**Kick-off: six-axis robot arm with platform and pellet extruder**

Machine builders who print large plastic parts want a six-axis industrial robot arm that arrives ready for their cell: on a platform, with a pellet extruder on its flange. They also fit the bare arm to other machines.

**Numbers.** 1,000 arms a year, in series. Integrators build a platform and an extruder for each, one at a time, from our drawings. The arm's works cost must stay below €20,000, platform and extruder together below €7,000.

**Work.**
- Payload 50 kg, extruder included, its centre up to 200 mm ahead of the tool flange and 150 mm off its axis.
- Reach 2,050 mm from the vertical axis to the wrist's centre, all round the base with no dead sector.
- At least 150°/s at the three main joints and 200°/s at the wrist.
- The bead must lie within 0.5 mm of its path, also where a joint reverses.
- Pellets up to 4 mm, melt up to 220 °C.

**Interfaces.**
- Tool flange to ISO 9409-1-100-6-M8.
- The customers' bed needs the arm's foot 400 mm above the floor.
- The controller is a separate cabinet with 400 V servo outputs.
- The floor is concrete and may be drilled.

**Limits.**
- The cell stands within 1.8 × 1.8 m of floor and weighs at most 1,400 kg, for a 1.5 t forklift.
- Forearm and wrist to IP67, the rest to IP54; other users work with coolant and dust.

**Safety and service.**
- If power fails, every joint must hold its load.
- Behind each software limit of the main joints, a hard stop must halt the arm from full speed at full load and reach, with only the stop to renew.
- The extruder must lift off whole for cleaning and go back without new teaching.

---

## What 50 kg at full reach asks of each joint

The load's centre lies up to √(375² + 150²) = 404 mm from the wrist's centre, which is itself 175 mm behind the flange. Links of 150, 870 and √(1,016² + 170²) = 1,030 mm add up to the 2,050 reach.

The payload then loads J2 with 50·9.81·2.30 = 1,130 N m and J3 with 50·9.81·1.43 = 700 N m. The arm's own weight adds an estimated 1,530 and 320 N m.

| Joint | Must hold, N m | Drive gives, rated / peak | Motor rpm at joint speed |
|---|---|---|---|
| J1 | vertical axis | 1,960 / 4,900 | 3,377 at 175°/s |
| J2 | 2,660 | 3,009 / 7,840 | 3,918 at 175°/s |
| J3 | 1,020 | 1,225 / 3,062 | 3,918 at 175°/s |
| J4 | 198 + wrist | 265 / 662 | 4,637 at 250°/s |
| J5 | 198 + wrist | 245 / 612 | 4,547 at 250°/s |
| J6 | 74 | 167 / 412 | 4,860 at 355°/s |

What a drive gives is the lesser of motor torque × ratio × 0.8 and the reducer's rating. Only J2's rating is limited by its motor: 28·134.3·0.8 = 3,009 N m.

The top speeds are 4,000 rpm for the two larger motor sizes and 5,000 for the small one. J6's motor also has to follow J4 and J5, which brings it to 4,997 rpm when all three run flat out.

## Where the motors and the weight go

| Choice | Taken | Alternative | Why it loses |
|---|---|---|---|
| J2 against gravity | motor and brake alone | balancer beside the arm | 3,009 N m already holds 2,660, and a balancer adds weight and cost |
| Wrist motors | behind the elbow, with shafts through the forearm | in the wrist | three motors of 4.3 kg, moved 1 m out, cost J3 about 130 N m; their wires would have to pass J4's two turns |
| J1 motor | beside the axis | on the axis | the harness needs the middle; outside, it would have to wrap round the base |
| J1 stop | swinging lever | fixed dog and post | two 20 mm pieces at 290 mm radius cost 8° of the full turn |
| Holding the platform | floor anchors | ballast | at a friction of 0.2, J1's 4,900 N m needs 2 t, even if all of it stood on the outermost feet, 1.28 m out |

A kilogram at the wrist costs J2 19 N m; one halfway up the lower arm costs 4. So turret and lower arm are ductile iron, and the castings from the elbow outward are aluminium.

The forearm's 7 mm wall carries an estimated 2,370 N m in an emergency stop. At 126 across and 112 inside that is 32 N/mm².

## Keeping gear play away from the nozzle

Each joint ends in a cycloidal reducer, so play in the gears before it is divided by the reducer's ratio. J1's gear pair has 0.36 mm of play at 129 mm radius. Through 35 to 1 that is 0.19 mm at the upright nozzle, at most 2.34 m out.

J2 and J3 have their motors on the joint's axis, each driving three crank gears. Motor and reducer pilots are h7 in H7 seats, which keeps the sun gear central.

## Two drives through one forearm

J5's tube shaft encloses J6's rod. J5 needs one bevel pair. J6 needs a bevel pair on the tilt axis, two 60-tooth spur gears 90 mm apart and a second bevel pair. Stock bevel gears serve both, with shims to set their mesh. J4's reducer carries the forearm on crossed rollers.

The forearm has an O-ring at each end, and the holes for the user's equipment are blind. Two M6 holes for the conduits' guide and clamp open into it: their screws are set with sealant, but a bare arm needs sealed plugs there, which aren't in the model yet. Lip seals close the rotating joints.

## Stops that give way

J1's lever meets a post on a clamped slide. The drive's peak puts 4,900/0.29 = 17 kN on it. The slide slips at 29 kN and absorbs 29·35 = 1,015 J.

J2 and J3 strike aluminium cups. J2's cup has a section of π·37·3 = 349 mm² and bears 59 kN at 170 N/mm², against the drive's 7,840/0.23 = 34 kN. In a crash it folds and is renewed.

## How the pieces are made

| Pieces | Material | Process | What it asks of the shape |
|---|---|---|---|
| Base | cast iron | sand casting, milling | draft, 3 mm on machined faces |
| Turret, lower arm, stop dog | ductile iron | the same | cores with openings to support them, except in the stop dog |
| Elbow casing, forearm, wrist castings | A356 | sand casting, machining | draft, pads for screws |
| Hoods | PC-ABS | injection moulding | 4 mm wall, draft |
| Spur gears, pinions | 16MnCr5 | hobbing, case-hardening | relief where a keyway ends blind |
| Shafts, stop pins | 42CrMo4, hardened shafting | turning, seal tracks ground | hard tracks under seals |
| Platform | S235 | sawing, laser cutting, welding | bushes where tube walls are too thin for M16 |
| Extruder frame | 6061-T6 | sawing, milling | flat plates, screwed |
| Hopper | stainless 304 | laser cutting, bending | straight bends |

At 1,000 arms a year, patterns and hood moulds pay. Platform and extruder are built singly, so they use stock sections, sheet and plate, with one special extrusion for the barrel guard. The cost limit also settles three motor sizes for six joints, and stock bevel gears rather than special ones.

## A platform inside 1.8 metres

The frame is 100 × 100 × 10 tube with 100 × 200 corner posts, under a 25 mm plate, which takes the arm's four M20 bolts. Two outriggers reach forward only; a second pair behind would make the platform about 2.2 m long. Four M16 anchors inside the frame pull it down with 15 kN each.

## An extruder that hangs

An adapter plate stays on the flange. The extruder hangs on its two dowels, the lower one in a slot, and four M8 screws draw it tight. With these out it can tip off the dowels, so it needs a cradle that carries it before they are loosened. Pellets fall through a 32 mm chute, eight pellets wide, at 45°.

Between heater and feed throat the barrel narrows to 25 mm. Its 170 mm² of steel there, against 936 in the heated part, limits the heat that reaches the pellets.

## Cables

The robot's harness rises through J1's 68 mm bore and twists over 380 mm between two ties. It passes J2 and J3 in loops of conduit and ends at the elbow. The extruder's two conduits run outside from the turret, with slack for each joint they pass, and plug in at both ends. Their connectors differ in size, so they can't be swapped.

Motors, brakes, encoders, reducers, bearings, connectors, filter plugs, barrel, screw and worm gear motor are bought.

## Assembly and service

1. Weld, level and anchor the platform.
2. On the upturned turret, fit the J1 stop, reducer and base; turn it over, screw six filter plugs into the motor room's floor and add the J1 motor.
3. Fit J2's reducer, the lower arm and J2's motor.
4. Build elbow, forearm and wrist on the bench, bolt them on and add their motors.
5. Thread the harness from below, then fit panel and hoods, and grease.
6. Set the arm on the platform and hang the extruder.

Motors come out once the hoods are off, J3's once its side plate is off. Each takes its joint's brake along, so from J2 outward the arm must first be propped or slung, or it drops. Old grease leaves through drain plugs.

## Check against the brief

| Target | Verdict |
|---|---|
| 50 kg, off-centre | holding still: met on estimated masses, J2 closest with 2,660 of 3,009 N m; in motion: to be tested |
| 2,050 reach, full turn | met: 2,050 mm, ±180° |
| 150 and 200°/s | to be tested under load; 175, and 250 or more, lie within the motors' top speeds but above their rated ones; at 150°/s J2's load asks 24.8 N m at 3,358 rpm, 8.7 kW from a motor rated at 4.4, so its torque curve and duty must be worked out first |
| Bead within 0.5 mm | not shown: J1's gears alone use 0.19, and 1 arcmin of lost motion, common in such reducers, would add 0.68; they must be ordered with less, or the controller must correct each reversal, and the bead then be tested |
| 4 mm pellets, 220 °C | to be tested |
| Flange, foot height, 400 V | met: ISO pattern, 400 mm, 400 V motors |
| 1.8 × 1.8 m | met: 1.58 × 1.58 m over the bolt heads |
| 1,400 kg | met by estimate: arm 560 + platform 665 + extruder 25 = 1,250 kg |
| IP67 and IP54 | IP67 to be tested, on a bare arm once the forearm's two open holes are plugged; IP54 to be tested with dust and splashes: a 1 mm wire must not enter, and open M8 holes in the turret's motor room and the elbow hood would let it in, so both drain and breathe through M8 filter plugs with pores of 0.1 mm; the hoods' seams lie on cast faces without a gasket, which must be added before the test |
| Joints hold without power | spring brakes on all six, but the parts list must still state their torque: J2's needs 2,660/134.3 = 19.8 N m; to be tested |
| Hard stops at full speed | **missed** |
| Extruder lifts off whole, returns without teaching | lifting off **missed**: its cradle has still to be worked out, where it grips the 25 kg, with the motor on one side and the hopper on the other, and what it stands on; return to be tested |
| Cost | not costed: quotes must be set against the €20,000 and €7,000; three motor sizes, stock bevel gears, castings and moulded hoods serve it |

At J1 the payload alone brings ½·50·(3.05·2.45)² = 1,400 J, more than the slide absorbs. With the arm's own inertia the estimate is 3.3 kJ at J1, 2.4 at J2 and 0.6 at J3, against 1.0, 1.1 and 0.4 absorbed. Such a crash reaches solid metal and means an overhaul. Larger stops would need more travel. At the same force J1's slide needs at least 3,300/29 = 114 mm, and the cups of J2 and J3 must fold 2.2 and 1.5 times as far, which takes a wider base and room behind the limits. The model that follows has neither larger stops nor wider conduit loops nor the extruder's cradle yet, nor the forearm's plugs, nor gaskets under the hoods; these five hold up its release.

The conduits also bend more tightly than is good for them, down to about 34 mm at the ends of travel, so they wear. They carry 400 and 230 V, and worn insulation could give a shock: their loops must be widened until every bend keeps the cables' rated radius, which takes more room round the arm. Beyond 105° of J5 the extruder can strike the forearm, so while it is on, the controller must keep J5 within ±100° instead of the bare arm's ±125°, so far the only J5 limit in the model.

design.py (build123d, millimetres) builds the pieces and their assembly, and ends with product, the parts list, where each made piece names the folder of its shop programs. Its other words: bodies: what moves as one, the first standing still; joins: how the copies of a body hold; joints: a tree, each at 0 in the pose drawn; stops: copies that meet at the end of a range; couples: gears, screws, belts and cables; followers: pushed along until they touch; order: each copy with the way it comes from, and how far; show: about six seconds of the product at work; stands: false if it is held, hung or bolted down; mounted: what a wall, door or bench holds; pushed: stays until it is moved on; yearly: how many are made in a year; spec: the ratings, loads, sizes and flows of such a product; drives: what moves each axis; tools: tool points with their payload; harnesses: wires and cables with their ends, holds and runs, cut to length; tolerances: datums, sizes and fits that matter, by piece. Part 1 of 5:

FILE: design.py
"""Six-axis industrial arm, 50 kg payload and 2,050 reach, on a steel platform, carrying a pellet extruder."""

import math
from collections import defaultdict
from dataclasses import dataclass, replace
from functools import cache

from build123d import *


X, Y, Z = Vector(1, 0, 0), Vector(0, 1, 0), Vector(0, 0, 1)
ORIGIN = Vector(0, 0, 0)
CUT, KEEP = Mode.SUBTRACT, Mode.INTERSECT

# ---------------------------------------------------------------- axes
DECK = 400  # the mounting face above the floor
SHOULDER_X, SHOULDER_Z = 150, 565
ARM = 870
OFFSET = 170
FOREARM = 1016
FLANGE = 175
# Angles count from the lower arm upright and the forearm level; J2, J3 and J5 are positive forward and down.
POSE = {"J1": 15, "J2": 53, "J3": 40, "J4": 13, "J5": -95, "J6": 0}
LIMITS = {"J1": (-180, 180), "J2": (-90, 135), "J3": (-190, 75), "J4": (-360, 360), "J5": (-125, 125), "J6": (-360, 360)}
SPEEDS = {"J1": 175, "J2": 175, "J3": 175, "J4": 250, "J5": 250, "J6": 355}
OVERRUN = 2  # J1, J2 and J3 meet their stops so many degrees past each limit

# ---------------------------------------------------------------- shop sizes
DRAFT = 1.3
SLOPE = math.tan(math.radians(DRAFT))
STOCK = 3  # on the machined faces of castings
WASHER_M6 = (6.4, 12, 1.6)  # ISO 7089
PLAY = 0.04  # comes off a pilot or a shaft
# The pilots of reducers (from 120 across) and of motors are h7, in H7 seats: a sun gear runs 0.025 off centre at most.
WIDE_PLAY, MOTOR_PLAY = 0.03, 0.02
TIGHT = 0.01  # goes on a shaft under a bearing, and comes off the bore round it
SLIP = 0.03  # G7, goes on the bore round an outer ring that slides in by hand while gears find their mesh
SHIM = 0.5  # DIN 988, chosen at assembly for the backlash of each mitre pair and the tube shaft's end play
HOOD_WALL, SHUT_OFF = 4, 5  # where a mould's halves slide shut on each other, they lean so many degrees
PITCH = {3: 0.5, 4: 0.7, 5: 0.8, 6: 1, 8: 1.25, 10: 1.5, 12: 1.75, 16: 2, 20: 2.5, 25: 1.5, 36: 1.5}
TAP_DRILL = {3: 2.5, 4: 3.3, 5: 4.2, 6: 5, 8: 6.8, 10: 8.5, 12: 10.2, 16: 14, 20: 17.5, 25: 23.5, 36: 34.5}
CLEAR = {3: 3.4, 4: 4.5, 5: 5.5, 6: 6.6, 8: 9, 10: 11, 12: 13.5, 16: 17.5, 20: 24}
HEAD = {3: 5.5, 4: 7, 5: 8.5, 6: 10, 8: 13, 10: 16, 12: 18, 16: 24, 20: 30}  # ISO 4762, and across the flats of ISO 4017
SOCKET = {3: 2.5, 4: 3, 5: 4, 6: 5, 8: 6, 10: 8, 12: 10, 16: 14, 20: 17}
COUNTERBORE = {3: 6, 4: 8, 5: 9.5, 6: 11, 8: 14, 10: 18, 12: 20, 16: 26, 20: 40}
KEYS = {12: (4, 4, 2.5), 14: (5, 5, 3), 20: (6, 6, 3.5), 24: (8, 7, 4), 30: (8, 5, 3.1), 32: (10, 8, 5)}  # DIN 6885-1: width, height, seat depth; the tube of 30 takes the low form, DIN 6885-3
DRILL_POINT, JIG_POINT = [math.tan(math.radians(90 - angle / 2)) for angle in (140, 118)]


# ---------------------------------------------------------------- modelling aids
def facing(point, way, along=None):
    """The plane through a point that looks along a way."""
    way = Vector(way).normalized()
    along = Vector(along) if along is not None else Y if abs(way.X) > 0.9 else X
    return Plane(Vector(point), x_dir=along - way * along.dot(way), z_dir=way)


def pilot_radius(d):
    return (d - (PLAY if d < 120 else WIDE_PLAY)) / 2


def polar(radius, angle):
    return Vector(radius, 0, 0).rotate(Axis.Z, angle)


def spaced(count, first=0):
    return [first + 360 * k / count for k in range(count)]


def grouped(groups, first, offsets):
    return [angle + offset for angle in spaced(groups, first) for offset in offsets]


def circle_of(pcd, angles, z=0, plane=Plane.XY):
    return [plane.from_local_coords(polar(pcd / 2, angle) + Z * z) for angle in angles]


def turned_by(frame, way):
    return (frame * Pos(way)).position - frame.position


def broken(profile):
    """A profile with its chamfers worked out: the third number of a corner is its chamfer."""
    points = []
    for before, corner, after in zip([profile[-1], *profile], profile, [*profile[1:], profile[0]]):
        here = Vector(corner[:2])
        ends = [here + (Vector(other[:2]) - here).normalized() * corner[2] for other in (before, after)] if len(corner) > 2 else [here]
        points += [(end.X, end.Y) for end in ends]
    return points


def outline(plane, points, radius=0):
    with BuildSketch(plane) as sketch:
        with BuildLine():
            Polyline(*points, close=True)
        make_face()
        if radius:
            fillet(sketch.vertices(), radius)
    return sketch.sketch


def corners(x0, x1, y0, y1):
    return [(x0, y0), (x1, y0), (x1, y1), (x0, y1)]


def regular(across_flats, sides, first=0):
    return [tuple(polar(across_flats / 2 / math.cos(math.pi / sides), angle))[:2] for angle in spaced(sides, first)]


def prism(points, z0, z1, plane=Plane.XY, radius=0, taper=0, mode=Mode.ADD):
    return extrude(outline(plane.offset(z0), points, radius), abs(z1 - z0), plane.z_dir * math.copysign(1, z1 - z0), taper=taper, mode=mode)


def block(x0, x1, y0, y1, z0, z1, radius=0, mode=Mode.ADD):
    return prism(corners(x0, x1, y0, y1), z0, z1, radius=radius, mode=mode)


def turned(profile, plane=Plane.XY, mode=Mode.ADD):
    """A profile of (radius, height) revolved about the plane's normal."""
    section = outline(Plane(plane.origin, x_dir=plane.x_dir, z_dir=-plane.y_dir), broken(profile))
    return revolve(section, Axis(plane.origin, plane.z_dir), mode=mode)


def drum(d, z0, z1, plane=Plane.XY, bore=0, mode=Mode.ADD):
    return turned(corners(bore / 2, d / 2, z0, z1), plane, mode)


def faceted(facets, inset=0, edge=0):
    """The solid inside flat facets, each a point and an outward way, drawn in by inset, its edges rounded."""
    solid = Solid.make_box(3000, 3000, 3000, Plane((-1500, -1500, -1500)))
    for point, way in facets:
        solid = solid.split(facing(point, way).offset(-inset - edge), Keep.BOTTOM)
    return solid.solid().offset_3d(None, edge, kind=Kind.ARC) if edge else solid.solid()


def drafted(points, y0, y1, parting=0):
    """Facets of a prism along y on an anticlockwise (x, z) outline, which lean in both ways from the parting."""
    facets = [((0, y0, 0), -Y), ((0, y1, 0), Y)]
    for (xa, za), (xb, zb) in zip(points, [*points[1:], points[0]]):
        out = Vector(zb - za, 0, xa - xb).normalized()
        facets += [((xa, parting, za), out + Y * side * SLOPE) for side, end in ((-1, y0), (1, y1)) if side * (end - parting) > 0]
    return facets


def on_facet(facet, point, way):
    """Where a line from a point along a way meets a facet."""
    normal = Vector(facet[1])
    return Vector(point) + way * ((Vector(facet[0]) - Vector(point)).dot(normal) / way.dot(normal))


# ---------------------------------------------------------------- machined features
@dataclass(frozen=True)
class Holes:
    """Holes whose mouths look along way. kind: drill, tap or ream. drilled: the depth of the drill, where it goes further."""
    at: list
    way: Vector
    d: float
    depth: float
    kind: str = "drill"
    through: bool = False
    drilled: float = 0
    sink: tuple = None  # counterbore: diameter, depth

    @property
    def drill(self):
        if self.kind == "tap":
            return TAP_DRILL[self.d], self.drilled or self.depth + (0.5 if self.through else 3 * PITCH[self.d])
        if self.kind == "ream":
            return self.d - 0.2, self.drilled or self.depth + 2
        return self.d, self.depth + 0.5 * self.through

    @property
    def reamed_in_jig(self):
        return self.kind == "ream" and self.drilled == self.depth

    @property
    def long(self):
        return self.drilled > 8 * self.d

    def solids(self):
        (d, depth), point = self.drill, JIG_POINT if self.reamed_in_jig or self.long else DRILL_POINT
        wall = [(self.d / 2, -self.depth), (d / 2, -self.depth)] * (d != self.d) + [(d / 2, -depth), (0, -depth - point * d / 2 * (d <= 25))]
        mouth = [(self.sink[0] / 2, 0.5), (self.sink[0] / 2, -self.sink[1]), (self.d / 2, -self.sink[1])] if self.sink else [(self.d / 2, 0.5)]
        with BuildPart() as hole:
            turned([(0, 0.5), *mouth, *dict.fromkeys(wall)])
        return [facing(mouth, self.way).location * hole.part for mouth in self.at]


@dataclass(frozen=True)
class Bore:
    """A round seat or face, from the middle of its floor up along way. lead: the chamfer at the mouth of a fitting seat."""
    floor: tuple
    way: Vector
    d: float
    height: float
    lead: float = 0

    def solids(self):
        r, top = self.d / 2, self.height
        with BuildPart() as bore:
            turned([(0, 0), (r, 0), *([(r, top - self.lead), (r + self.lead, top)] if self.lead else [(r, top)]), (0, top)], facing(self.floor, self.way))
        return [bore.part]


@dataclass(frozen=True)
class BackFace:
    """A round face that looks away from the tool, which reaches it through a bore of the diameter through."""
    floor: tuple
    way: Vector
    d: float
    height: float
    through: float

    def solids(self):
        return Bore(self.floor, -self.way, self.d, self.height).solids()


@dataclass(frozen=True)
class Groove:
    """The groove for an O-ring of this bore, round a point of a face that looks along way."""
    face: tuple
    way: Vector
    bore: float

    def solids(self):
        with BuildPart() as groove:
            drum(self.bore + 2 * GROOVE_WIDTH, -GROOVE_DEPTH, 0, facing(self.face, self.way), self.bore)
        return [groove.part]


@dataclass(frozen=True)
class Pocket:
    """A flat or a pocket with round corners, from the middle of its floor up along way."""
    floor: tuple
    way: Vector
    along: Vector
    length: float
    width: float
    radius: float
    height: float

    def solids(self):
        with BuildPart() as pocket:
            with BuildSketch(facing(self.floor, self.way, self.along)):
                SlotOverall(self.length, self.width) if self.width == 2 * self.radius else RectangleRounded(self.length, self.width, self.radius)
            extrude(amount=self.height)
        return [pocket.part]


@dataclass(frozen=True)
class Bolts:
    """A set of screws. at: where they enter their threads; way: toward their heads; grip: what lies under the heads; sink: how deep the heads lie."""
    at: list
    way: Vector
    m: int
    length: float
    grip: float
    sink: float = 0
    wall: float = 0  # the thread's hole goes through a wall of this thickness
    kind: str = "ISO4762"
    deep: float = 0  # the thread's depth, where it is more than the screw needs

    def clear(self, gap=0):
        """The holes in the piece under the heads, which starts gap away from the threads."""
        top = self.grip + self.sink
        return Holes([Vector(p) + self.way * top for p in self.at], self.way, CLEAR[self.m], top - gap, through=True, sink=(COUNTERBORE[self.m], self.sink) if self.sink else None)

    def tapped(self):
        depth = self.deep or math.ceil(self.length - self.grip + 1.5 * PITCH[self.m])
        if 0 < self.wall <= depth + 3 * PITCH[self.m]:
            return Holes(self.at, self.way, self.m, self.wall, "tap", through=True)
        return Holes(self.at, self.way, self.m, depth, "tap", drilled=self.wall and self.wall + 1)

    def moved(self, frame):
        return replace(self, at=[(frame * Pos(p)).position for p in self.at], way=turned_by(frame, self.way))

    def seats(self):
        return [facing(Vector(p) + self.way * self.grip, self.way).location for p in self.at]


@dataclass(frozen=True)
class Buffer:
    """A cup that stands on its floor, held by a screw inside it."""
    d: float
    wall: float
    height: float
    floor: float
    m: int
    length: float

    def screw(self, seat):
        return Bolts([seat.origin], seat.z_dir, self.m, self.length, self.floor)


def those(bolts, test):
    return replace(bolts, at=[point for point in bolts.at if test(Vector(point))])


def machine(*features):
    for feature in features:
        add(feature.solids(), mode=CUT)


def keyseat(d, z, length):
    width, _, depth = KEYS[d]
    return Pocket((d / 2 - depth, 0, z), X, Z, length, width, width / 2, depth)


def keyway_top(d):
    return d / 2 + KEYS[d][1] - KEYS[d][2] + 0.3


def keyway(d, z0, z1):
    block(0, keyway_top(d), -KEYS[d][0] / 2, KEYS[d][0] / 2, z0, z1, mode=CUT)


def fitted_key(d, z, length):
    add(replace(keyseat(d, z, length), height=KEYS[d][1]).solids())


def square_key(d, z, length):
    """Form B, which bears over its whole length; its seat is longer by its width."""
    width, height, depth = KEYS[d]
    block(d / 2 - depth, d / 2 - depth + height, -width / 2, width / 2, z - length / 2, z + length / 2)


def zero_hole(point, way, depth=8):
    """One of a pair, on the two links of an axis; at the axis's zero they take the mastering gauge."""
    return Holes([point], way, 6, depth, "ream", drilled=depth)


def drain(point, way, m, depth):
    """The drilled way by which spent grease leaves a reducer, tapped for a plug that is set with sealant."""
    return Holes([point], way, m, m + 4, "tap", drilled=depth)


# ---------------------------------------------------------------- gear teeth
PRESSURE_ANGLE = math.radians(20)
BACKLASH = 0.06  # of the module


def flank(module, teeth):
    """(radius, half the tooth's angle) at the root, and at the foot, middle and tip of the involute."""
    pitch = module * teeth / 2
    base, root, tip = pitch * math.cos(PRESSURE_ANGLE), pitch - 1.25 * module, pitch + module
    involute = lambda angle: math.tan(angle) - angle
    half = lambda r: math.degrees((math.pi / 2 - BACKLASH) / teeth + involute(PRESSURE_ANGLE) - involute(math.acos(min(base / r, 1))))
    foot = max(base, root + 0.3 * module)
    return [(root, half(foot) + math.degrees(0.1 * module / root)), *[(r, half(r)) for r in (foot, pitch, tip)]]


def gear_outline(module, teeth, z):
    root, foot, middle, tip = flank(module, teeth)
    edges = []
    for angle in spaced(teeth):
        spot = lambda point, side, turn=0: polar(point[0], angle + turn + side * point[1]) + Z * z
        edges += [Edge.make_line(spot(root, -1), spot(foot, -1)), Edge.make_three_point_arc(spot(foot, -1), spot(middle, -1), spot(tip, -1)),
                  Edge.make_line(spot(tip, -1), spot(tip, 1)), Edge.make_three_point_arc(spot(tip, 1), spot(middle, 1), spot(foot, 1)),
                  Edge.make_line(spot(foot, 1), spot(root, 1)), Edge.make_line(spot(root, 1), spot(root, -1, 360 / teeth))]
    return Face(Wire(edges))


@dataclass(frozen=True)
class Gear:
    """A spur gear: its turned blank, where its teeth lie, its keyway (bore, from, to), its holes, and the groove that a blind keyway runs out into (diameter, from, to)."""
    module: float
    teeth: int
    face: tuple
    blank: list
    keyed: tuple = None
    holes: tuple = ()
    relief: tuple = None


def tip_radius(module, teeth):
    return module * (teeth / 2 + 1)


def spur_gear(gear):
    with BuildPart() as gaps:
        drum(2 * tip_radius(gear.module, gear.teeth) + 2, *gear.face)
        extrude(gear_outline(gear.module, gear.teeth, gear.face[0]), gear.face[1] - gear.face[0], Z, mode=CUT)
    with BuildPart() as wheel:
        tip = tip_radius(gear.module, gear.teeth)
        turned([(r + 0.5 * (r == tip), *rest) for r, *rest in gear.blank])
        add(gaps.part, mode=CUT)
        if gear.keyed:
            keyway(*gear.keyed)
        if gear.relief:
            d, z0, z1 = gear.relief
            turned([(0, z0), (d / 2, z0, RELIEF_CORNER), (d / 2, z1, RELIEF_CORNER), (0, z1)], mode=CUT)
        machine(*gear.holes)
    return wheel.part


# ---------------------------------------------------------------- motors and reducers
@dataclass(frozen=True)
class Motor:
    """A braked AC servo motor; its flange lies on z = 0 and its shaft points to +z."""
    side: float
    pilot: float
    pcd: float
    m: int
    flange: float
    shaft: int
    shaft_end: float
    centre_m: int
    lengths: tuple  # to the back of the stator, the brake and the encoder
    encoder: float
    seal: float
    amps: float  # at the rated torque
    rated_rpm: int  # it gives that torque without end up to here
    torque: float
    peak: float
    rpm: int
    grams: tuple  # stator, rotor, brake, encoder, each bearing

    def bolts(self):
        return Bolts(circle_of(self.pcd, spaced(4, 45)), Z, self.m, {12: 30, 8: 25, 6: 18}[self.m], self.flange)

    def bearings(self):
        return -20, 1 - self.lengths[0]


SHAFT_SHOULDER, MOTOR_BEARING, RELIEF, RELIEF_CORNER = 5, 12, 6, 0.4
LARGE = Motor(174, 114.3, 200, 12, 16, 32, 50, 10, (140, 190, 225), 112, 125, 19, 1500, 28, 76, 4000, (12000, 6000, 3900, 600, 240))
MEDIUM = Motor(130, 110, 145, 8, 12, 24, 40, 6, (108, 148, 180), 88, 115, 8.2, 2000, 12, 32, 4000, (5400, 2500, 2000, 400, 120))
SMALL = Motor(90, 80, 100, 6, 9, 14, 28, 5, (86, 118, 144), 72, 82, 3.4, 2400, 4, 9, 5000, (2100, 900, 900, 300, 45))


@dataclass(frozen=True)
class Connector:
    """A round connector: the socket's thread and its length, and the plug's diameter and its length from the socket's shoulder."""
    thread: int
    nose: float
    across: float
    length: float

    @property
    def shoulder(self):
        """Of an angled socket that stands on z = 0."""
        return facing((self.across / 2 + 1, 0, self.across / 2 + 4), X)


M17, M23, SOCKET_X = Connector(17, 10, 21, 62), Connector(23, 12, 28, 76), 17


@dataclass(frozen=True)
class Reducer:
    """A cycloidal reducer with its main bearings and lip seal; its case seats on z = 0 and its carrier's face looks to +z."""
    pilot: tuple  # diameter, length below the seat
    flange: tuple  # diameter, height
    body: tuple
    carrier: tuple
    bore: float
    case_bolts: Bolts
    carrier_bolts: Bolts
    seal: float  # bore of the O-ring round the carrier's middle, inside its screws
    ratio: float
    rated: float
    peak: float
    tilt: float  # what its main bearing allows in N m, and twice that for a moment
    grams: tuple  # case, carrier, input or each crank gear


SUN_TEETH, CRANK_TEETH, RING_PINS = 18, 60, 40
TWO_STAGE = 1 + RING_PINS * CRANK_TEETH / SUN_TEETH
REDUCERS = {
    "J1": Reducer((280, 18), (346, 92), (346, 92), (270, 99), 110, Bolts(circle_of(317, spaced(16, 11)), Z, 12, 80, 62, 30),
                  Bolts(circle_of(220, grouped(3, 0, (-36, -12, 12, 36)), 99), Z, 16, 50, 27), 165, 35, 1960, 4900, 8820, (25000, 27000, 3000)),
    "J2": Reducer((296, 24), (348, 30), (296, 66), (256, 85), 48, Bolts(circle_of(326, grouped(9, 14, (-10, 0, 10))), Z, 12, 50, 30, wall=60),
                  Bolts(circle_of(206, grouped(3, 60, (-36, -18, 0, 18, 36)), 85), Z, 16, 50, 25), 52, TWO_STAGE, 3136, 7840, 7050, (17000, 23500, 1200)),
    "J3": Reducer((186, 15), (226, 24), (186, 56), (160, 71), 32, Bolts(circle_of(208, spaced(16, 11)), Z, 8, 40, 24),
                  Bolts(circle_of(122, grouped(3, 60, (-33, -11, 11, 33)), 71), Z, 10, 40, 22), 36, TWO_STAGE, 1225, 3062, 3430, (5400, 7600, 350)),
    "J4": Reducer((130, 14), (170, 62), (170, 62), (126, 68), 58, Bolts(circle_of(152, spaced(12, 15)), Z, 8, 65, 50, 12),
                  Bolts(circle_of(96, spaced(8), 68), Z, 8, 35, 20, 10), 68, 41, 265, 662, 2000, (5200, 5100, 700)),  # on crossed rollers: J3 tilts it with 1,520 N m in a ramp of 0.3 s, and 2,370 in a stop
    "J5": Reducer((125, 3), (165, 38), (125, 54), (104, 58), 44, Bolts(circle_of(147, spaced(12, 15), 38), -Z, 6, 55, 42, 6, deep=20),
                  Bolts(circle_of(84, spaced(6, 30), 58), -Z, 8, 65, 52, 9), 68, 52, 245, 612, 780, (2700, 2300, 500)),
    "J6": Reducer((92, 14), (122, 32), (122, 32), (88, 36), 24, Bolts(circle_of(108, grouped(4, 45, (-15, 15))), Z, 5, 35, 23, 9),
                  Bolts(circle_of(78, spaced(12, 15), 36), Z, 5, 16, 4.5, 5.5), 30, 50, 167, 412, 550, (1500, 1550, 200)),
}
CRANK_GEARS = {"J2": (2, -42, -28), "J3": (1.25, -28, -16)}  # module, from, to
CORD = 2  # O-rings, squeezed by a fifth
GROOVE_WIDTH, GROOVE_DEPTH = 1.35 * CORD, 0.8 * CORD


def pinion(motor, module, teeth, face, hub):
    """A keyed motor pinion; a washer and a screw in the shaft's end draw it against the shoulder."""
    tip, bore, seat, well = tip_radius(module, teeth), motor.shaft / 2, motor.shaft_end + 1, motor.shaft / 2 + 5
    return Gear(module, teeth, face, [(bore, SHAFT_SHOULDER, 0.5), (hub / 2, SHAFT_SHOULDER, 0.5), (hub / 2, face[0]), (tip, face[0]), (tip, face[1]),
                                      (well, face[1], 0.5), (well, seat), (bore, seat)], (motor.shaft, SHAFT_SHOULDER, seat))


def blind_keyway(motor, floor):
    """The keyway of a cup, and the groove at the cup's floor that takes the chips and lets tool and grinding wheel run out."""
    return {"keyed": (motor.shaft, SHAFT_SHOULDER, floor - RELIEF + 1), "relief": (2 * math.ceil(keyway_top(motor.shaft)), floor - RELIEF, floor)}


def input_gear(motor, module, face, hub, neck):
    """The sun gear of a two-stage reducer: a keyed cup on the motor's shaft, held by a draw bolt."""
    tip, bore, floor, hole = tip_radius(module, SUN_TEETH), motor.shaft / 2, motor.shaft_end + 3, CLEAR[motor.centre_m] / 2
    return Gear(module, SUN_TEETH, face, [(bore, SHAFT_SHOULDER, 0.5), (hub / 2, SHAFT_SHOULDER, 0.5), (hub / 2, floor + 4, 2), (neck / 2, floor + 4), (neck / 2, face[0]),
                                          (tip, face[0]), (tip, face[1]), (hole, face[1]), (hole, floor), (bore, floor)], **blind_keyway(motor, floor))


def long_pinion(motor, module, teeth, face, hub, shoulder):
    """A keyed cup on the motor's shaft, whose far end runs in a 6901 bearing, so that the teeth lie between two supports."""
    tip, bore, floor, spigot = tip_radius(module, teeth), motor.shaft / 2, motor.shaft_end + 3, (12 + TIGHT) / 2
    return Gear(module, teeth, face, [(bore, SHAFT_SHOULDER, 0.5), (hub / 2, SHAFT_SHOULDER, 0.5), (hub / 2, face[0]), (tip, face[0]), (tip, face[1]), (8, face[1]), (8, shoulder), (spigot, shoulder),
                                      (spigot, shoulder + 6, 0.5), (0, shoulder + 6), (0, floor), (bore, floor)],
                holes=(Holes([(0, hub / 2, 16)], Y, 4, hub / 2 - bore + 1, "tap", True),), **blind_keyway(motor, floor))


def wheel(teeth, bore, nose, length):
    """A keyed wheel of the wrist drive, whose nose bears on a bearing's inner ring or a collar."""
    tip = tip_radius(WRIST_MODULE, teeth)
    return Gear(WRIST_MODULE, teeth, (0, WHEEL_FACE), [(bore / 2, 0, 0.3), (tip, 0), (tip, WHEEL_FACE), (nose / 2, WHEEL_FACE), (nose / 2, length, 0.3), (bore / 2, length, 0.5)], (bore, 0, length))


# ---------------------------------------------------------------- platform, in the floor's frame
TUBE, TUBE_WALL = 100, 10  # the frame behind the skirts
FRAME_X, FRAME_Y, FRAME_Z = (-443, 517), 782, (50, 375)
FRAME_MID = sum(FRAME_X) / 2
RAIL_X = (FRAME_X[1] - FRAME_X[0] - TUBE) / 2
PLATE_Y, TIE_Y, SKIN = 530, 473, 3
POST_WIDTH = 200
OUTRIGGER_Y, OUTRIGGER, OUTRIGGER_SECTION, BRACKET_PLATE = FRAME_Y - POST_WIDTH / 2, 600, (100, 50, 6), 12
# From here on x counts from the middle of the frame.
SIDE_X = RAIL_X + TUBE / 2
RAIL_Z = (FRAME_Z[0] + TUBE / 2, FRAME_Z[1] - TUBE / 2)
OUTRIGGER_X = SIDE_X + SKIN + BRACKET_PLATE
PLATE_BOLTS = Bolts([(x, y, FRAME_Z[1]) for x in (-RAIL_X, 0, RAIL_X) for y in (-TIE_Y, TIE_Y)], Z, 16, 45, DECK - FRAME_Z[1], kind="ISO4017")
SIDE_SCREWS = Bolts([(SIDE_X, y, z) for z, row in zip(RAIL_Z, ((-415, 415), (-715, 0, 715))) for y in row], X, 8, 16, SKIN, wall=TUBE_WALL, kind="ISO4017")
END_SCREWS = Bolts([(x, FRAME_Y, z) for z, row in zip(RAIL_Z, ((-345, 0, 345), (-345, 345))) for x in row], Y, 8, 16, SKIN, wall=TUBE_WALL, kind="ISO4017")
DECK_SCREWS = Bolts([(side * x, y, FRAME_Z[1]) for side in (-1, 1) for x, y in ((RAIL_X, 555), (RAIL_X, 745), (228, 745))], Z, 8, 16, SKIN, wall=TUBE_WALL, kind="ISO4017")
BRACKET_BOLTS = Bolts([(SIDE_X, OUTRIGGER_Y + y, z) for y in (-48, 48) for z in (120, 225)], X, 10, 25, SKIN + BRACKET_PLATE, wall=TUBE_WALL, kind="ISO4017")
BOTH_BRACKETS = [BRACKET_BOLTS, BRACKET_BOLTS.moved(Pos(0, -2 * OUTRIGGER_Y, 0))]
BUSH_D, BUSH_LENGTH = 25, 24  # welded into the tubes, whose walls are too thin for M16
RAIL_BUSHES, TIE_BUSH = [Holes([(x, y, FRAME_Z[1]) for x, y in row], Z, BUSH_D, TUBE_WALL, through=True) for row in (((RAIL_X, -TIE_Y), (RAIL_X, TIE_Y)), ((0, TIE_Y),))]
FOOT_HOLES = Holes([(RAIL_X, y, FRAME_Z[0]) for y in (-TIE_Y, TIE_Y)], -Z, BUSH_D, TUBE_WALL, through=True)
OUTRIGGER_FOOT = Holes([(OUTRIGGER_X + OUTRIGGER - 50, OUTRIGGER_Y, FRAME_Z[0])], -Z, BUSH_D, OUTRIGGER_SECTION[2], through=True)
# A hard stop at full reach to the rear pulls on each front anchor with about 2.5 kN, and J1 would slew the platform on its feet.
# Four anchors inside the frame's corners draw it down with 15 kN each; they are drilled through their lugs with the deck sheets off
LUG_SIDE, LUG_PLATE, LUG_Z, ANCHOR_ROD = 110, 20, FRAME_Z[0] + 15, 110  # the rods are drawn from the floor up
WASHER_M16 = (17, 30, 3)  # ISO 7089

# ---------------------------------------------------------------- base, in its own frame
FOOTPRINT = corners(-310, 240, -267.5, 267.5)
BASE_HALF = [(238, 197), (160, 197), (110, 215), (78, 263), (-108, 263), (-135, 200), (-230, 185), (-306, 150)]
BASE_ROOM_HALF = [(219, 178), (105, 185), (66, 244), (-95, 244), (-122, 182), (-288, 136)]
BASE_FOOT, BASE_LUG, BASE_TOP, BASE_CEILING, BOX_TOP = 28, 120, 158, 134, 172
BASE_LUGS = [(84, 158), (-304, -228)]
PANEL_X, PANEL_Z, PANEL, PANEL_WINDOW = -402, 58, 4, 134
ANCHORS = Bolts([(x, y, 0) for x in (-190, 190) for y in (-235, 235)], Z, 20, 50, 25, wall=DECK - FRAME_Z[1], kind="ISO4017")
PANEL_SCREWS = Bolts([(PANEL_X, y, PANEL_Z + z) for y in (-PANEL_WINDOW - 11, PANEL_WINDOW + 11) for z in (-36, 36)], -X, 6, 12, PANEL)
PIPE_SCREWS = Bolts(circle_of(104, (225, 315), BASE_CEILING), -Z, 6, 20, 8)
PIPE_D, PIPE_BORE, PIPE_TOP = 80, 68, 360
INLET_Y, INLET_CUTOUT, BATTERY_Y, BATTERY_CUTOUT = (-115, -67, -19), (35, 65), 95, 72
PANEL_SOCKETS = [facing((PANEL_X - PANEL, 35, PANEL_Z + z), -X, Z) for z in (22, -22)]  # for the extruder's motor and heater
INLET_HOLES = corners(-16, 16, -41.5, 41.5)  # heavy-duty bulkhead housing, size 10 B
INLET_SCREWS = Bolts([(PANEL_X - PANEL, y + dy, PANEL_Z + dz) for y in INLET_Y for dy, dz in INLET_HOLES], -X, 4, 8, 4, wall=PANEL)
BATTERY_SCREWS = Bolts([(PANEL_X - PANEL, BATTERY_Y + dy, PANEL_Z + dz) for dy in (-24, 24) for dz in (-42, 42)], -X, 4, 6, 2, wall=PANEL)
# Every earth wire has a terminal of its own on a bar, which lies on a bare, milled face of the base. Panel and platform are bonded
# by ring lugs on masked spots, under plated bolts and toothed washers
EARTH_BAR, EARTH_BAR_SIZE, EARTH_WAYS, EARTH_PITCH = facing((-300, 0, BASE_CEILING), -Z), (120, 12, 12), 10, 8
LOCK_WASHER, RING_LUG = (6.4, 11, 0.7), 1  # DIN 6798 A
EARTH_BAR_SCREWS = Bolts([(0, y, 0) for y in (-53, 53)], Z, 6, 25, EARTH_BAR_SIZE[2] + LOCK_WASHER[2], kind="ISO4017")
PANEL_EARTH, BASE_EARTH, PLATE_EARTH = [Bolts([point], way, 6, 10, RING_LUG + LOCK_WASHER[2], wall=wall, kind="ISO4017")
                                        for point, way, wall in (((PANEL_X, 10, PANEL_Z - 28), X, PANEL), ((-150, 250, BASE_FOOT - 2), Z, 0), ((-150, 380, 0), Z, 0))]
BASE_TIE = Holes([(-200, 24, BASE_CEILING)], -Z, 6, 12, "tap")
EYE_HOLE = Holes([(-334, -46, BOX_TOP + 1)], Z, 12, 24, "tap")
J1_ZERO_R = 185
BASE_ZERO = zero_hole((0, J1_ZERO_R, BASE_TOP + 8), Z)
# The post that J1's swing stop strikes stands on a slide, which two screws of 40 kN each (80 N m) clamp in a groove. The drive's peak puts 17 kN on it.
# It slips at 29 kN (8,400 N m), and takes a crash's 1,000 J on its way to the groove's end; it is then set back
POST_R, SLIDE_X, SLIDE_Z, SLIDE_LENGTH, SLIDE_TRAVEL, SLIDE_FOOT = 290, (-312, -232), (158, 183), 144, 35, 8
WASHER_M12 = (13, 35, 5)  # DIN 6340, hardened
SLIDE_PITCH = 40
SLIDE_SCREWS = Bolts([(-251, side * SLIDE_PITCH / 2, SLIDE_Z[0]) for side in (-1, 1)], Z, 12, 35, SLIDE_FOOT + WASHER_M12[2], wall=SLIDE_Z[0] - BASE_CEILING + STOCK)
SLIDE_GROOVE = Pocket((sum(SLIDE_X) / 2, 0, SLIDE_Z[0]), Z, Y, SLIDE_LENGTH + 2 * (SLIDE_TRAVEL + 6.5), SLIDE_X[1] - SLIDE_X[0] + 0.6, 6.5, 16)
# Grease goes in on the motor's side of each reducer and comes out on the other. J1's leaves by a sump under the carrier
J1_DRAIN = drain((-11, 260, 146), Y, 16, 190)
J1_SUMP = Pocket((-11, 60, 143), Z, Y, 30, 16, 8, 19)
TWIST_ANGLE, TWIST_HALF = (30, 60, 5), 46  # the harness is tied under the pipe, on an angle section
TWIST_CORNER = Pos(0, 58, BASE_CEILING - PIPE_SCREWS.grip) * Rot(180, 0, 0)
TWIST_SCREWS = replace(PIPE_SCREWS.moved(Rot(0, 0, 180)), length=25, grip=PIPE_SCREWS.grip + TWIST_ANGLE[2])
TWIST_TIE = Holes([(-17, TWIST_ANGLE[2], 50)], Y, 6, TWIST_ANGLE[2], "tap", True)

# ---------------------------------------------------------------- turret, in its own frame
SHOULDER = Vector(SHOULDER_X, 0, SHOULDER_Z)
TURRET_FOOT, TURRET_FLOOR, HUB_FACE, HUB_R = 260, 352, -40, 185
J1_SEAT, J2_SEAT = facing((0, 0, TURRET_FOOT), -Z), facing(SHOULDER + Y * 20, Y)
J1_MODULE, J1_TEETH = 3, (26, 86)
J1_MOTOR = facing(polar(J1_MODULE * sum(J1_TEETH) / 2, -102) + Z * 363, -Z, Y)
J2_MOTOR = facing(SHOULDER - Y * 100, Y, Z)
CENTRE_GEAR_Z, CENTRE_BEARING_Z, PIPE_SEAL_Z = 300, 330, 346
PIPE_BOSS, PIPE_BOSS_TOP = 120, PIPE_SEAL_Z + 15  # on the motor room's floor; it gives the pipe's lip seal a seat and a shoulder all round
CENTRE_SEAT = 100 + TIGHT
CENTRE_BOLTS = Bolts(circle_of(140, spaced(6)), Z, 8, 25, 14, 11, 15)
CENTRE_GEAR = Gear(J1_MODULE, J1_TEETH[1], (0, 25), [(50, 0, 0.5), (tip_radius(J1_MODULE, J1_TEETH[1]), 0), (tip_radius(J1_MODULE, J1_TEETH[1]), 25), (53, 25), (53, 30), (CENTRE_SEAT / 2, 30),
                                                     (CENTRE_SEAT / 2, 43, 1), (43, 43, 0.5), (43, 4), (50, 4)], holes=(Holes(circle_of(200, spaced(2), 25), Z, CLEAR[6], 25, through=True), CENTRE_BOLTS.clear()))
J1_PINION = pinion(LARGE, J1_MODULE, J1_TEETH[0], (37, 65), 54)
J2_INPUT_GEAR = input_gear(LARGE, CRANK_GEARS["J2"][0], (76, 94), 52, 30)
HOOD_FRONT, HOOD_REAR = ((272, -40, 0), X - Y * SLOPE), ((-168, -40, 0), -X - Y * SLOPE)
HOOD_TOP, HOOD_STRIP = ((0, -40, 677), Z - Y * SLOPE), ((0, -388, 0), -Y)
HOOD_SIDES = [HOOD_FRONT, HOOD_REAR, HOOD_TOP, ((10, -40, 677), (-0.26, -0.07, 1))]
HOOD_BAND = [*HOOD_SIDES, HOOD_STRIP, ((-118, -388, 0), -X - Y)]
HOOD_CROWN = [*HOOD_SIDES, ((0, -412, 0), -Y), ((77, -412, 0), (-0.29, -0.96, 0)), ((217, -412, 0), (0.8, -0.6, 0)),
              ((205, -412, 428), (0.92, -0.25, -0.32)), ((0, -386, 410), (0, -0.6, -0.8))]
HOOD_RIM = [(-41, 760), (-41, 660), (-200, 456), (-470, 350)]  # (y, z)
TURRET_LIP = [(-68, 760), (-68, 672), (-217, 480), (-470, 381)]
TURRET_WALL = 12
HOOD_SCREW_SIDE = [(-335, 418), (-213, 466), (-155, 536), (-100, 606)]
HOOD_SCREWS = [Bolts([on_facet(facet, p, way) - Vector(facet[1]).normalized() * HOOD_WALL for p in points], Vector(facet[1]).normalized(), 6, 12, HOOD_WALL + WASHER_M6[2], wall=wall)
               for facet, way, wall, points in ((HOOD_STRIP, Y, 0, [(x, 0, 397) for x in (-104, -20, 64, 148, 232)]),
                                                (HOOD_FRONT, X, TURRET_WALL, [(0, y, z) for y, z in HOOD_SCREW_SIDE]),
                                                (HOOD_REAR, X, TURRET_WALL, [(0, y, z) for y, z in [(-325, 423), *HOOD_SCREW_SIDE[1:]]]),
                                                (HOOD_TOP, Z, 0, [(x, -55, 0) for x in (34, 109, 190, 246)]))]
DOME = corners(-163, 60, 331, 540)  # the cable room behind the hood
DOME_GLAND = facing((-120, 60, 408), Y)
DOME_SOCKETS = [facing((DOME[0][0] + 14 * SLOPE, 14, z), Y * SLOPE - X) for z in (502, 450)]
DOME_TIE = Holes([(-44, 44, 433)], -Y, 6, 9, "tap")
# J1 turns a whole turn, so its stop swings. The lever's pivot lies on the turret's middle line. The post on the base pushes the lever's nose aside,
# either way, until its tail meets a peg in the dog; coming round the other way, the post meets the nose's flank and throws it over.
# The drive's peak gives 21 kN at post and peg: 130 N/mm2 in the lever, and 330 in pegs and pin. Two dowels take the dog's shear.
NOSE_X, NOSE_HALF, DOG_BACK, DOG_HALF = 215, 86, 177, 76
DOG_Z, DOG_FLANGE, DOG_BOSS = 205, 25, (60, 37)
SWING_PIVOT, SWING_D, SWING_SEAT, SWING_HEAD = Vector(240, 0, DOG_Z), 25, 24, (48, 14)
SWING_NOSE, SWING_TAIL, SWING_HALF, SWING_HUB, SWING_Z = 72, 56, 14, 27, (-20.5, -0.5)
PEG_D, PEG_LENGTH, PEG_ARM = 20, 46, 44
POST_AT_STOP = polar(POST_R, LIMITS["J1"][1] + OVERRUN - 180) - X * SWING_PIVOT.X
SWING = POST_AT_STOP.get_angle(X) + math.degrees(math.asin((SWING_HALF + PEG_D / 2) / POST_AT_STOP.length))
DOG_PEGS = [SWING_PIVOT + Vector(-PEG_ARM, side * (SWING_HALF + PEG_D / 2)).rotate(Axis.Z, -side * SWING) for side in (1, -1)]
DOG_BOLTS = Bolts([(197, y, TURRET_FOOT) for y in (-28, 28)], -Z, 16, 60, TURRET_FOOT - DOG_Z - 17, 17)
DOG_DOWELS = Holes([(197, y, TURRET_FOOT) for y in (-57, 57)], -Z, 16, 17, "ream", drilled=17)
FOOT_R, LABEL_ANGLES, LABEL_Z, LABEL_SHEET = 195, (-62, -28), (262, 286), 1.5
LABEL_SCREWS = [Bolts([polar(FOOT_R, angle) + Z * 269], polar(1, angle), 4, 8, LABEL_SHEET) for angle in (-55, -38)]
# The buffers of J2 and J3 are aluminium cups that bear the drive's peak unharmed, fold up in a crash, and are then renewed.
# J2's bears 59 kN against the drive's 34
SHOULDER_BUFFER, LUG_FACES = Buffer(40, 3, 50, 5, 8, 20), (46, 100)
BUFFER_SEATS = [Plane(Pos(SHOULDER) * Rot(0, limit + side * OVERRUN, 0) * facing((face + side * SHOULDER_BUFFER.height, y, 230), -X * side).location)
                for side, limit, face, y in zip((-1, 1), LIMITS["J2"], LUG_FACES, (54, 62))]
J2_ZERO_WAY = -X.rotate(Axis.Y, 14)
TURRET_ZEROS = [zero_hole((0, J1_ZERO_R, TURRET_FOOT), -Z, 23), zero_hole(SHOULDER + J2_ZERO_WAY * HUB_R + Y * 8, J2_ZERO_WAY)]
J1_VENT = Bolts([(-40, -224, 316)], -Y, 10, 12, 0, wall=14)  # it lets the air out of the pinion's room at the first filling
FLOOR_PLUGS = [*[(x, -300, 360) for x in (-130, -30, 110, 230)], *[(x, -200, 351) for x in (110, 230)]]  # the tops of the filter plugs that drain and vent the motor room
TURRET_GREASE = [Holes([SHOULDER + Vector(0, HUB_FACE, 128)], -Y, 6, 14, "tap", True), Holes([(0, 148, 312)], Y, 6, 12, "tap", True)]

# ---------------------------------------------------------------- lower arm: z from J2 to J3
ARM_PARTING, ARM_WALL, SHOULDER_HUB_R, ELBOW_HUB_R = 168, 10, 175, 122
ARM_ROWS = [(20, -166, 166, 80, 203), (120, -134, 130, 80, 204), (210, -110, 104, 82, 205), (310, -97, 86, 88, 208), (450, -92, 70, 104, 217),
            (590, -93, 64, 124, 229), (700, -97, 66, 135, 236), (790, -106, 86, 138, 238), (860, -114, 112, 138, 238)]  # z, x from, x to, y from, y to
ARM_LUG = [(LUG_FACES[0], 130), (LUG_FACES[1], 130), (LUG_FACES[1], 268), (84, 310), (LUG_FACES[0], 310)]
ELBOW_LUG_X, ELBOW_LUG_Y, ELBOW_LUG_Z = (-39, -9), 113, (-165, -131)  # from J3; it strikes the buffers on the elbow casing
ARM_ZEROS = [zero_hole(J2_ZERO_WAY * HUB_R + Y * 36, J2_ZERO_WAY, 9), zero_hole((-121.5, 146, ARM), -X)]
ARM_COVERS = {"J2": (facing((0, 208, 0), Y), 296, 250), "J3": (facing((0, 242, ARM), Y), 212, 168)}  # seat, cover and opening across
ARM_DRAINS = [drain(Vector(0, y, z) + way * r, way, m, r - 10)  # between the carriers' screws
              for y, z, r, way, m in ((117, 0, 174, X.rotate(Axis.Y, 120), 16), (148, ARM, ELBOW_HUB_R, X.rotate(Axis.Y, 240), 10))]
ARM_LABEL, LABEL_PAD = corners(-58, 42, 470, 570), 3  # (x, z) and height of the cast pad on the flank, which takes the transport label
ARM_COVER = 6
ARM_BLANK = Bolts([(30, 134, 672)], -Y, 6, 12, 0, wall=ARM_WALL)  # it shuts a hole for the user's equipment
ARM_CLAMP = facing((-109, ARM_PARTING, 320), -X, Z)
ARM_PADS = [(ARM_CLAMP.origin.X - STOCK, ARM_CLAMP.origin.Z), (-104, 696)]  # (x, z), on its back

# ---------------------------------------------------------------- elbow: x along the forearm, from J3
FORE_AXIS = facing((0, 0, OFFSET), X, Z)
J3_SEAT, J4_SEAT = facing((0, 66, 0), Y), FORE_AXIS.offset(188)
J3_MOTOR = facing((0, -25, 0), Y, Z.rotate(Axis.Y, 27.5))
J3_INPUT_GEAR = input_gear(MEDIUM, CRANK_GEARS["J3"][0], (61, 75), 40, 18)
TUB = [(-226, 52), (-202, -58), (-171, -90), (-122, -106), (94, -84), (94, 39), (-52, 115), (-152, 106)]  # (x, z) at the side plate
TUB_FACE, TUB_WALL, SIDE_PLATE = -270, 11, 4
TUB_SWELL = -TUB_FACE * SLOPE
TUB_ROOF = [(Vector(point) + way.normalized() * TUB_SWELL, way.normalized()) for point, way in drafted(TUB, TUB_FACE, 0)[-2:]]
CASING_FRONT, CASING_SIDE, CASING_RIM = 125, 106, 131
CASING_SIDES = [((0, side * (CASING_SIDE + HOOD_WALL), 100), Y * side + Z * SLOPE) for side in (-1, 1)]
CASING_LIP = [(-112, 10), (50, 10), (50, 275), (-100, 160), (-112, 100)]
GEAR_BOX = [(20, 10), (CASING_FRONT, 10), (CASING_FRONT, 295), (20, 289)]
ELBOW_HOOD = [(-206, 60), (160, 60), (160, 301), (-110, 286), (-168, 246)]
ELBOW_WING = [((-166, -108, 243), (0.73, -0.45, 0.51)), ((-166, -108, 243), (-0.95, -0.22, 0.21)), ((0, -70, 0), Y), ((0, 0, 60), -Z), ((-168, 0, 246), (-0.98, -0.03, 0.2))]
ELBOW_RIM = [(170, 340), (-88, 140), (-96, 70), (-204, 70), (-222, 50), (-270, 50)]  # (x, z)
ELBOW_LAP = [(-224, -264), (-136, -264), (-58, -136), (-58, -112), (-120, -112), (-120, -50), (-224, -50)]  # (x, y) of the flange that lies on the J3 motor's box
ELBOW_HOOD_SCREWS = [Bolts([on_facet(facet, (x, 0, z), Y) - facet[1].normalized() * HOOD_WALL for x, z in ((-77, 163), (-6, 218), (52, 263))], facet[1].normalized(), 6, 12, HOOD_WALL + WASHER_M6[2], deep=10) for facet in CASING_SIDES]
ELBOW_HOOD_SCREWS += [Bolts([on_facet(facet, (x, y, 0), Z) for x, y in row], facet[1], 6, 12, HOOD_WALL + WASHER_M6[2], wall=TUB_WALL + 4)
                      for facet, row in zip(TUB_ROOF, (((-138, -236), (-92, -164)), [(-212, y) for y in (-250, -160, -70)]))]
HOOD_VENT = Holes([(0, -20, 305)], Z, 8, 22, "tap", True)  # under the conduit rail; it takes a filter plug
SIDE_PLATE_SCREWS = Bolts([(x, TUB_FACE, z) for x, z in ((-196, -54), (-218, 49), (-149, 99), (-54, 108), (18, 71), (87, 35), (87, -78), (-16, -88), (-121, -99))], -Y, 5, 12, SIDE_PLATE)
PAD_Z, PAD_X, PAD_FACE, RIM_BOSS = (107, 186), (10, 96), -111, (-58, 143)
WRIST_MODULE, WHEEL_FACE, MOTOR_WALL = 1.5, 14, (26, 40)
WRIST_STAGES = {"J4": (28, 76, 96, 36.5), "J5": (34, 70, 72, -36.5), "J6": (28, 46, 46, 120.5)}  # pinion, wheel, the wheel's x, the motor's angle round the forearm
WRIST_MOTORS = {axis: facing(FORE_AXIS.from_local_coords(polar(WRIST_MODULE * (small + large) / 2, angle) + Z * MOTOR_WALL[0]), X, Z if axis == "J6" else Y)
                for axis, (small, large, _, angle) in WRIST_STAGES.items()}
STEADIED, STEADY_X = ("J4", "J5"), 116  # the pinions that have a bearing in the gear room's front wall
PINION_FACES = {axis: (x - MOTOR_WALL[0] - 1, x - MOTOR_WALL[0] + WHEEL_FACE + 1) for axis, (_, _, x, _) in WRIST_STAGES.items()}
WRIST_PINIONS = {axis: long_pinion(SMALL, WRIST_MODULE, WRIST_STAGES[axis][0], face, 28, STEADY_X - MOTOR_WALL[0]) if axis in STEADIED else pinion(SMALL, WRIST_MODULE, WRIST_STAGES[axis][0], face, 32)
                 for axis, face in PINION_FACES.items()}
STEADY_SEATS = Holes([WRIST_MOTORS[axis].offset(STEADY_X - MOTOR_WALL[0] - 2).origin for axis in STEADIED], -X, 24, 9, "ream")
J4_GEAR_SEAT = 62 + SLIP  # the tube shaft floats here, and is located at the wrist
J4_GEAR_BOLTS = Bolts(circle_of(47, spaced(6), 70), -Z, 4, 16, 8)
J4_GEAR = Gear(WRIST_MODULE, WRIST_STAGES["J4"][1], (0, WHEEL_FACE), [(J4_GEAR_SEAT / 2, 0, 0.5), (tip_radius(WRIST_MODULE, WRIST_STAGES["J4"][1]), 0), (tip_radius(WRIST_MODULE, WRIST_STAGES["J4"][1]), WHEEL_FACE),
               (36, WHEEL_FACE), (36, 73, 0.5), (29, 73, 0.5), (29, 70), (19, 70), (19, 62), (28, 62), (28, 17), (J4_GEAR_SEAT / 2, 17)], holes=(replace(J4_GEAR_BOLTS.clear(), at=J4_GEAR_BOLTS.at, way=Z),))
J5_GEAR, J6_GEAR = wheel(WRIST_STAGES["J5"][1], 30, 40, 24), wheel(WRIST_STAGES["J6"][1], 12, 17, 16)
CABLE_WAY = [Vector(10, 80, 146), Vector(126, 80, 122)]  # cored beside the gear room
ELBOW_GLAND = facing(CABLE_WAY[1], X + Y).offset(38)
ELBOW_TIE = Holes([(MOTOR_WALL[0] + 1, 55, 168)], -X, 6, 8, "tap", drilled=9.6)
RAIL_SEAT, RAIL = 299, 10
RAIL_BOLTS = Bolts([(117, y, RAIL_SEAT) for y in (-45, 5)], Z, 6, 20, RAIL)
RAIL_CLAMPS = [facing((x, -20, RAIL_SEAT + RAIL), Z, polar(1, angle)) for x, angle in ((-60, -25), (84, 20))]
CASING_GREASE = Holes([(70, CASING_SIDE - 4, 215)], Y, 6, 12, "tap", True)
J3_GREASE = Holes([(0, 14, -123.7)], -Z, 6, 10, "tap", drilled=47)
# J3's buffer bears 27 kN against the drive's 21
ELBOW_BUFFER, ELBOW_EARS = Buffer(20, 3, 36, 4, 6, 16), ((22, 34), (64, 70))  # each ear's thickness, and its depth below the buffer's axis; the second reaches the reducer's solid seat
ELBOW_STOPS = [Plane(Rot(0, -limit - side * OVERRUN, 0) * facing((face + side * ELBOW_BUFFER.height, ELBOW_LUG_Y + ELBOW_BUFFER.d / 2, sum(ELBOW_LUG_Z) / 2), -X * side, Z).location)
               for side, limit, face in zip((-1, 1), LIMITS["J3"], ELBOW_LUG_X)]
CASING_ZEROS = [zero_hole((-121.5, 118, 0), -X, 7), zero_hole((181, 98, OFFSET), Y)]

# ---------------------------------------------------------------- forearm and its shafts: z counts along the forearm from J3
ADAPTER, FORE_FLANGE, FORE_END = (252, 290), 315, 880
FORE_BOLTS = Bolts(circle_of(148, spaced(12, 15), ADAPTER[1]), Z, 8, 40, FORE_FLANGE - ADAPTER[1])
WRIST_BOLTS = Bolts(circle_of(113, grouped(4, 45, (-13, 13)), FORE_END), -Z, 8, 30, 14, wall=23)

WRIST_DOWEL = Holes(circle_of(113, [0], FORE_END), Z, 8, 11, "ream", drilled=11)
J4_DRAIN = drain(polar(85, 243) + Z * 264, polar(1, 243), 10, 62)  # between the reducer and the lip seal
ADAPTER_SEAL, WRIST_SEAL = 127, 94  # the O-rings at the forearm's two ends, inside their bolt circles
USER_HOLES = Holes([(0, 62.5, z) for z in (386, 406)], Y, 6, 8, "tap")  # for the user's equipment
USER_PAD = facing((0, 47, 396), Y)  # inside the wall, so that these holes are blind and the forearm stays sealed
FORE_ZERO = zero_hole((0, -85, 302), -Y)
FORE_GUIDE, FORE_CLAMP = facing((68, 0, 400), X, Z.rotate(Axis.X, -5)), facing((62, 0, 735), X, Z)
TUBE_SHAFT = (62, 112, FOREARM - 68, FOREARM - 29)  # its ends and shoulders
INNER_SHAFT = (42, 68, FOREARM - 35, FOREARM - 11)

# ---------------------------------------------------------------- wrist: from the crossing of J4 and J5
DRUM_R, DRUM_FACE, DRUM_END_R, RETAINER_Y = 52, 48, 48, 52
EARS = (-50, 56)  # faces that stay as cast clear a machined face by 4, and each other by 6
NOSE_R, NOSE_FLAT, SEAL_Y = 61, 56, 60
J5_SEAT, J6_SEAT = facing((0, -106, 0), Y), facing((129, 0, 0), X, Z)
MITRE_MODULE, MITRE_FACE = 2, 8
MITRES = {"large": (26, 30, 44, 38, 52, 42), "small": (18, 12, 26, 16, 29, 23.5)}  # teeth, bore, hub, nose, apex to bearing, apex to set screw
CROSS_TEETH = 60
CROSS_X = WRIST_MODULE * CROSS_TEETH
CROSS_GEAR, CROSS_GEAR_Y, CASE_FLOOR, CASE_FACE = wheel(CROSS_TEETH, 12, 20, 16), 87, 70, 92
RETAINER_SCREWS = Bolts(circle_of(51, spaced(4, 45), RETAINER_Y), Z, 3, 20, 13, 4)
CASE_COVER, GASKET = 4, 0.5  # the gasket is squeezed by a fifth
CASE_SCREWS = Bolts([*circle_of(108, (120, 180, 240), plane=facing((0, CASE_FACE, 0), Y)), *circle_of(108, (-60, 0, 60), plane=facing((CROSS_X, CASE_FACE, 0), Y)),
                     (CROSS_X / 2, CASE_FACE, -54), (CROSS_X / 2, CASE_FACE, 54)], Y, 4, 12, CASE_COVER + 0.8 * GASKET)
# The cover's two middle screws also hold a strap, which carries the conduits' clamp between J5 and J6
STRAP, STRAP_SINK, STRAP_Y = 10, 6, CASE_FACE + CASE_SCREWS.grip
COVER_SCREWS = replace(CASE_SCREWS, at=CASE_SCREWS.at[:-2])
STRAP_SCREWS = replace(CASE_SCREWS, at=CASE_SCREWS.at[-2:], length=16, grip=CASE_SCREWS.grip + STRAP - STRAP_SINK, sink=STRAP_SINK)
WRIST_CLAMP = facing((CROSS_X / 2, STRAP_Y + STRAP, 0), Y, Z.rotate(Axis.Y, 10))
WRIST_GREASE = [Holes([way * DRUM_R], way, 6, 8, "tap", drilled=25) for way in (Z, -Z)]  # inlet and outlet, plugged flush as the housing sweeps over them
HOUSING_GREASE = [Holes([(x, y, side * z)], Z * side, 6, 8, "tap", drilled=drilled)  # the same for the cross gears' case and for the J6 reducer's room
                  for side in (1, -1) for x, y, z, drilled in ((CROSS_X / 2 - side * 30, 80, 59.5, 12), (107, 0, NOSE_FLAT, 37))]
WRIST_ZERO, HOUSING_ZEROS = zero_hole((0, 44, DRUM_END_R), Z), [zero_hole((0, 63, 60), Z), zero_hole((121, 0, -NOSE_FLAT), -Z, 4)]  # J5, and J5 and J6
TOOL_BOLTS = Bolts(circle_of(100, spaced(6, 30), plane=facing((FLANGE, 0, 0), X, Z)), X, 8, 25, 12, wall=13)  # ISO 9409-1-100-6-M8
TOOL_DOWEL = Vector(FLANGE, 0, 50)

# ---------------------------------------------------------------- extruder, in the flange's frame from J5
BARREL_X, TOOL_HALF, TOOL_PLATE, TOOL_END = 292, 60, 20, 342
BARREL = facing((BARREL_X, 0, 0), Z)
BACK_Z, SPINE = (-130, 115), TOOL_BOLTS.grip
SHELF_X = FLANGE + 2 * SPINE
# An adapter plate stays on the flange. The whole extruder hangs on its two dowels, and four screws from the wrist's side draw it tight
HANG_Z = (-75, 85)
HANG_BOLTS = Bolts([(FLANGE + SPINE, y, z) for y in (-28, 28) for z in HANG_Z], -X, 8, 25, SPINE, wall=SPINE)
HANG_DOWELS = Holes([(FLANGE + SPINE, 0, z) for z in HANG_Z], -X, 8, SPINE, "ream")
SHELF_Z = {"lower": -108, "middle": 56, "upper": 95}
SHELF_BOLTS = {name: Bolts([(SHELF_X, y, z + TOOL_PLATE / 2) for y in (-45, 45)], -X, 8, 25, SPINE) for name, z in SHELF_Z.items()}
BARREL_BOLTS = Bolts(circle_of(72, spaced(4, 45), SHELF_Z["middle"], BARREL), Z, 6, 25, 13, 7)
LANTERN_Z, LANTERN_SQUARE, LANTERN_CORNER, BARREL_FLANGE = (115, 215), 100, 64, 84
LANTERN_FOOT = Bolts(circle_of(66, spaced(4), LANTERN_Z[0], BARREL), -Z, 6, 20, 12, 8, 10)
LANTERN_HEAD = Bolts(circle_of(96, spaced(4, 45), LANTERN_Z[1], BARREL), -Z, 6, 20, 10)
GUARD_Z, GUARD, HEATER_PLUG_Z = -348, 96, -148
GUARD_SPACER = (5.3, 12, 4)  # ceramic, so that the guard doesn't warm the frame
GUARD_TOP = SHELF_Z["lower"] - GUARD_SPACER[2]
GUARD_SCREWS = Bolts([(BARREL_X + x, 0, GUARD_TOP) for x in (-41, 41)], Z, 5, 30, 14 + GUARD_SPACER[2], 6)
# The barrel's thin neck and the screw pass about 35 W to the feed throat, which the feed block leads into the frame: it stays near 50 C
NECK_D, NECK_Z, HEATER_Z = 25, (-160, -116), (-342, -170)
NOZZLE_Z = -352
# The hopper tapers down to the lower shelf. One straight chute, eight pellets of 4 mm across, falls from its foot through the feed block to the screw
FEED_WIDTH, FEED_Y, FEED_Z, FEED_MOUTH, FEED_D, FEED_SLOPE = 50, (10, 35), (SHELF_Z["lower"] + TOOL_PLATE, 0), -58, 32, 45
FEED_WAY = facing((BARREL_X, FEED_Y[1], FEED_MOUTH), -Y.rotate(Axis.X, FEED_SLOPE))
FEED_SCREWS = Bolts([(BARREL_X + x, 27, FEED_Z[0]) for x in (-20, 20)], -Z, 4, 25, 15, 5)
SADDLE_SCREWS = Bolts([(BARREL_X + x, 17, -22) for x in (-18, 18)], Y, 5, 25, 12, 6)  # they draw the feed block's saddle onto the barrel
HOPPER_SHEET, HOPPER_BEND, HOPPER_TOP, BIN_TOP = 1.5, 2, 292, 410
HOPPER_MOUTH, HOPPER_FOOT = (196, 396, TOOL_HALF, 210), (BARREL_X - 21, BARREL_X + 21, FEED_Y[1], 54)
HOPPER_STEP = (14, 50)  # between these heights its front wall steps in under the middle shelf
HOPPER_SCREWS = Bolts([(215, TOOL_HALF, SHELF_Z[name] + TOOL_PLATE / 2) for name in ("middle", "upper")], Y, 5, 8, HOPPER_SHEET)
BIN_SPACER = (6.4, 14, 10)
BIN_BOLTS = Bolts([(x, TOOL_HALF - BIN_SPACER[2], 340) for x in (240, 320)], Y, 6, 25, BIN_SPACER[2] + 3, kind="ISO4017")  # they hang the bin on the gearbox
WORM = facing((BARREL_X - 40, 0, 316), -Y)  # the gear motor's axis
MOTOR_CLAMP = facing(WORM.from_local_coords((-61, 0, 165)), -X, Z.rotate(Axis.X, -15))
BAR_THICKNESS, BAR_Z = 10, 80  # a bar on the back of the adapter plate holds the tool's clamp clear of the wrist
BAR_SCREWS = Bolts([(FLANGE, y, BAR_Z) for y in (-54, -43)], -X, 6, 20, BAR_THICKNESS, wall=SPINE)
TOOL_CLAMP = facing((FLANGE - BAR_THICKNESS, -146, BAR_Z), -X, -Z)
TERMINAL_GLAND = facing((358, -130, 366), Z)
HEATER_SOCKET = facing((BARREL_X, -32.5, HEATER_PLUG_Z), -Y)
SPACER_BOLTS = Bolts([(TOOL_END - TOOL_PLATE / 2, y, SHELF_Z["middle"] + TOOL_PLATE) for y in (-48, 48)], Z, 6, 45, 32, 7, TOOL_PLATE)
CONDUIT_D, CONDUIT_PITCH, CLAMP_HEIGHT = 23, 36, 36
GUIDE_BORE, GUIDE_PITCH, GUIDE_HEIGHT = 32, 42, 42
GLAND_HEAD, ARM_CONDUIT, TIE_BAR = 30, (23, 31), 90  # the conduit's bore and outside


def clamp_screw(seat, wall=0):
    return Bolts([seat.origin], seat.z_dir, 6, 45, CLAMP_HEIGHT, wall=wall)


def guide_screw(seat, wall=0):
    return Bolts([seat.origin], seat.z_dir, 6, 50, GUIDE_HEIGHT, wall=wall)


def gland_hole(seat, wall, m=36):
    return Holes([seat.origin], seat.z_dir, m, wall, "tap", True)


def clamping_holes(points, way, depth):
    """M6 screws through them hold a heavy piece down on the mill; their M8 threads then take filter plugs."""
    return Holes(points, way, 8, depth, "tap", True)


def spot_face(seat, d, height=STOCK + 2):
    return Bore(seat.origin, seat.z_dir, d, height)
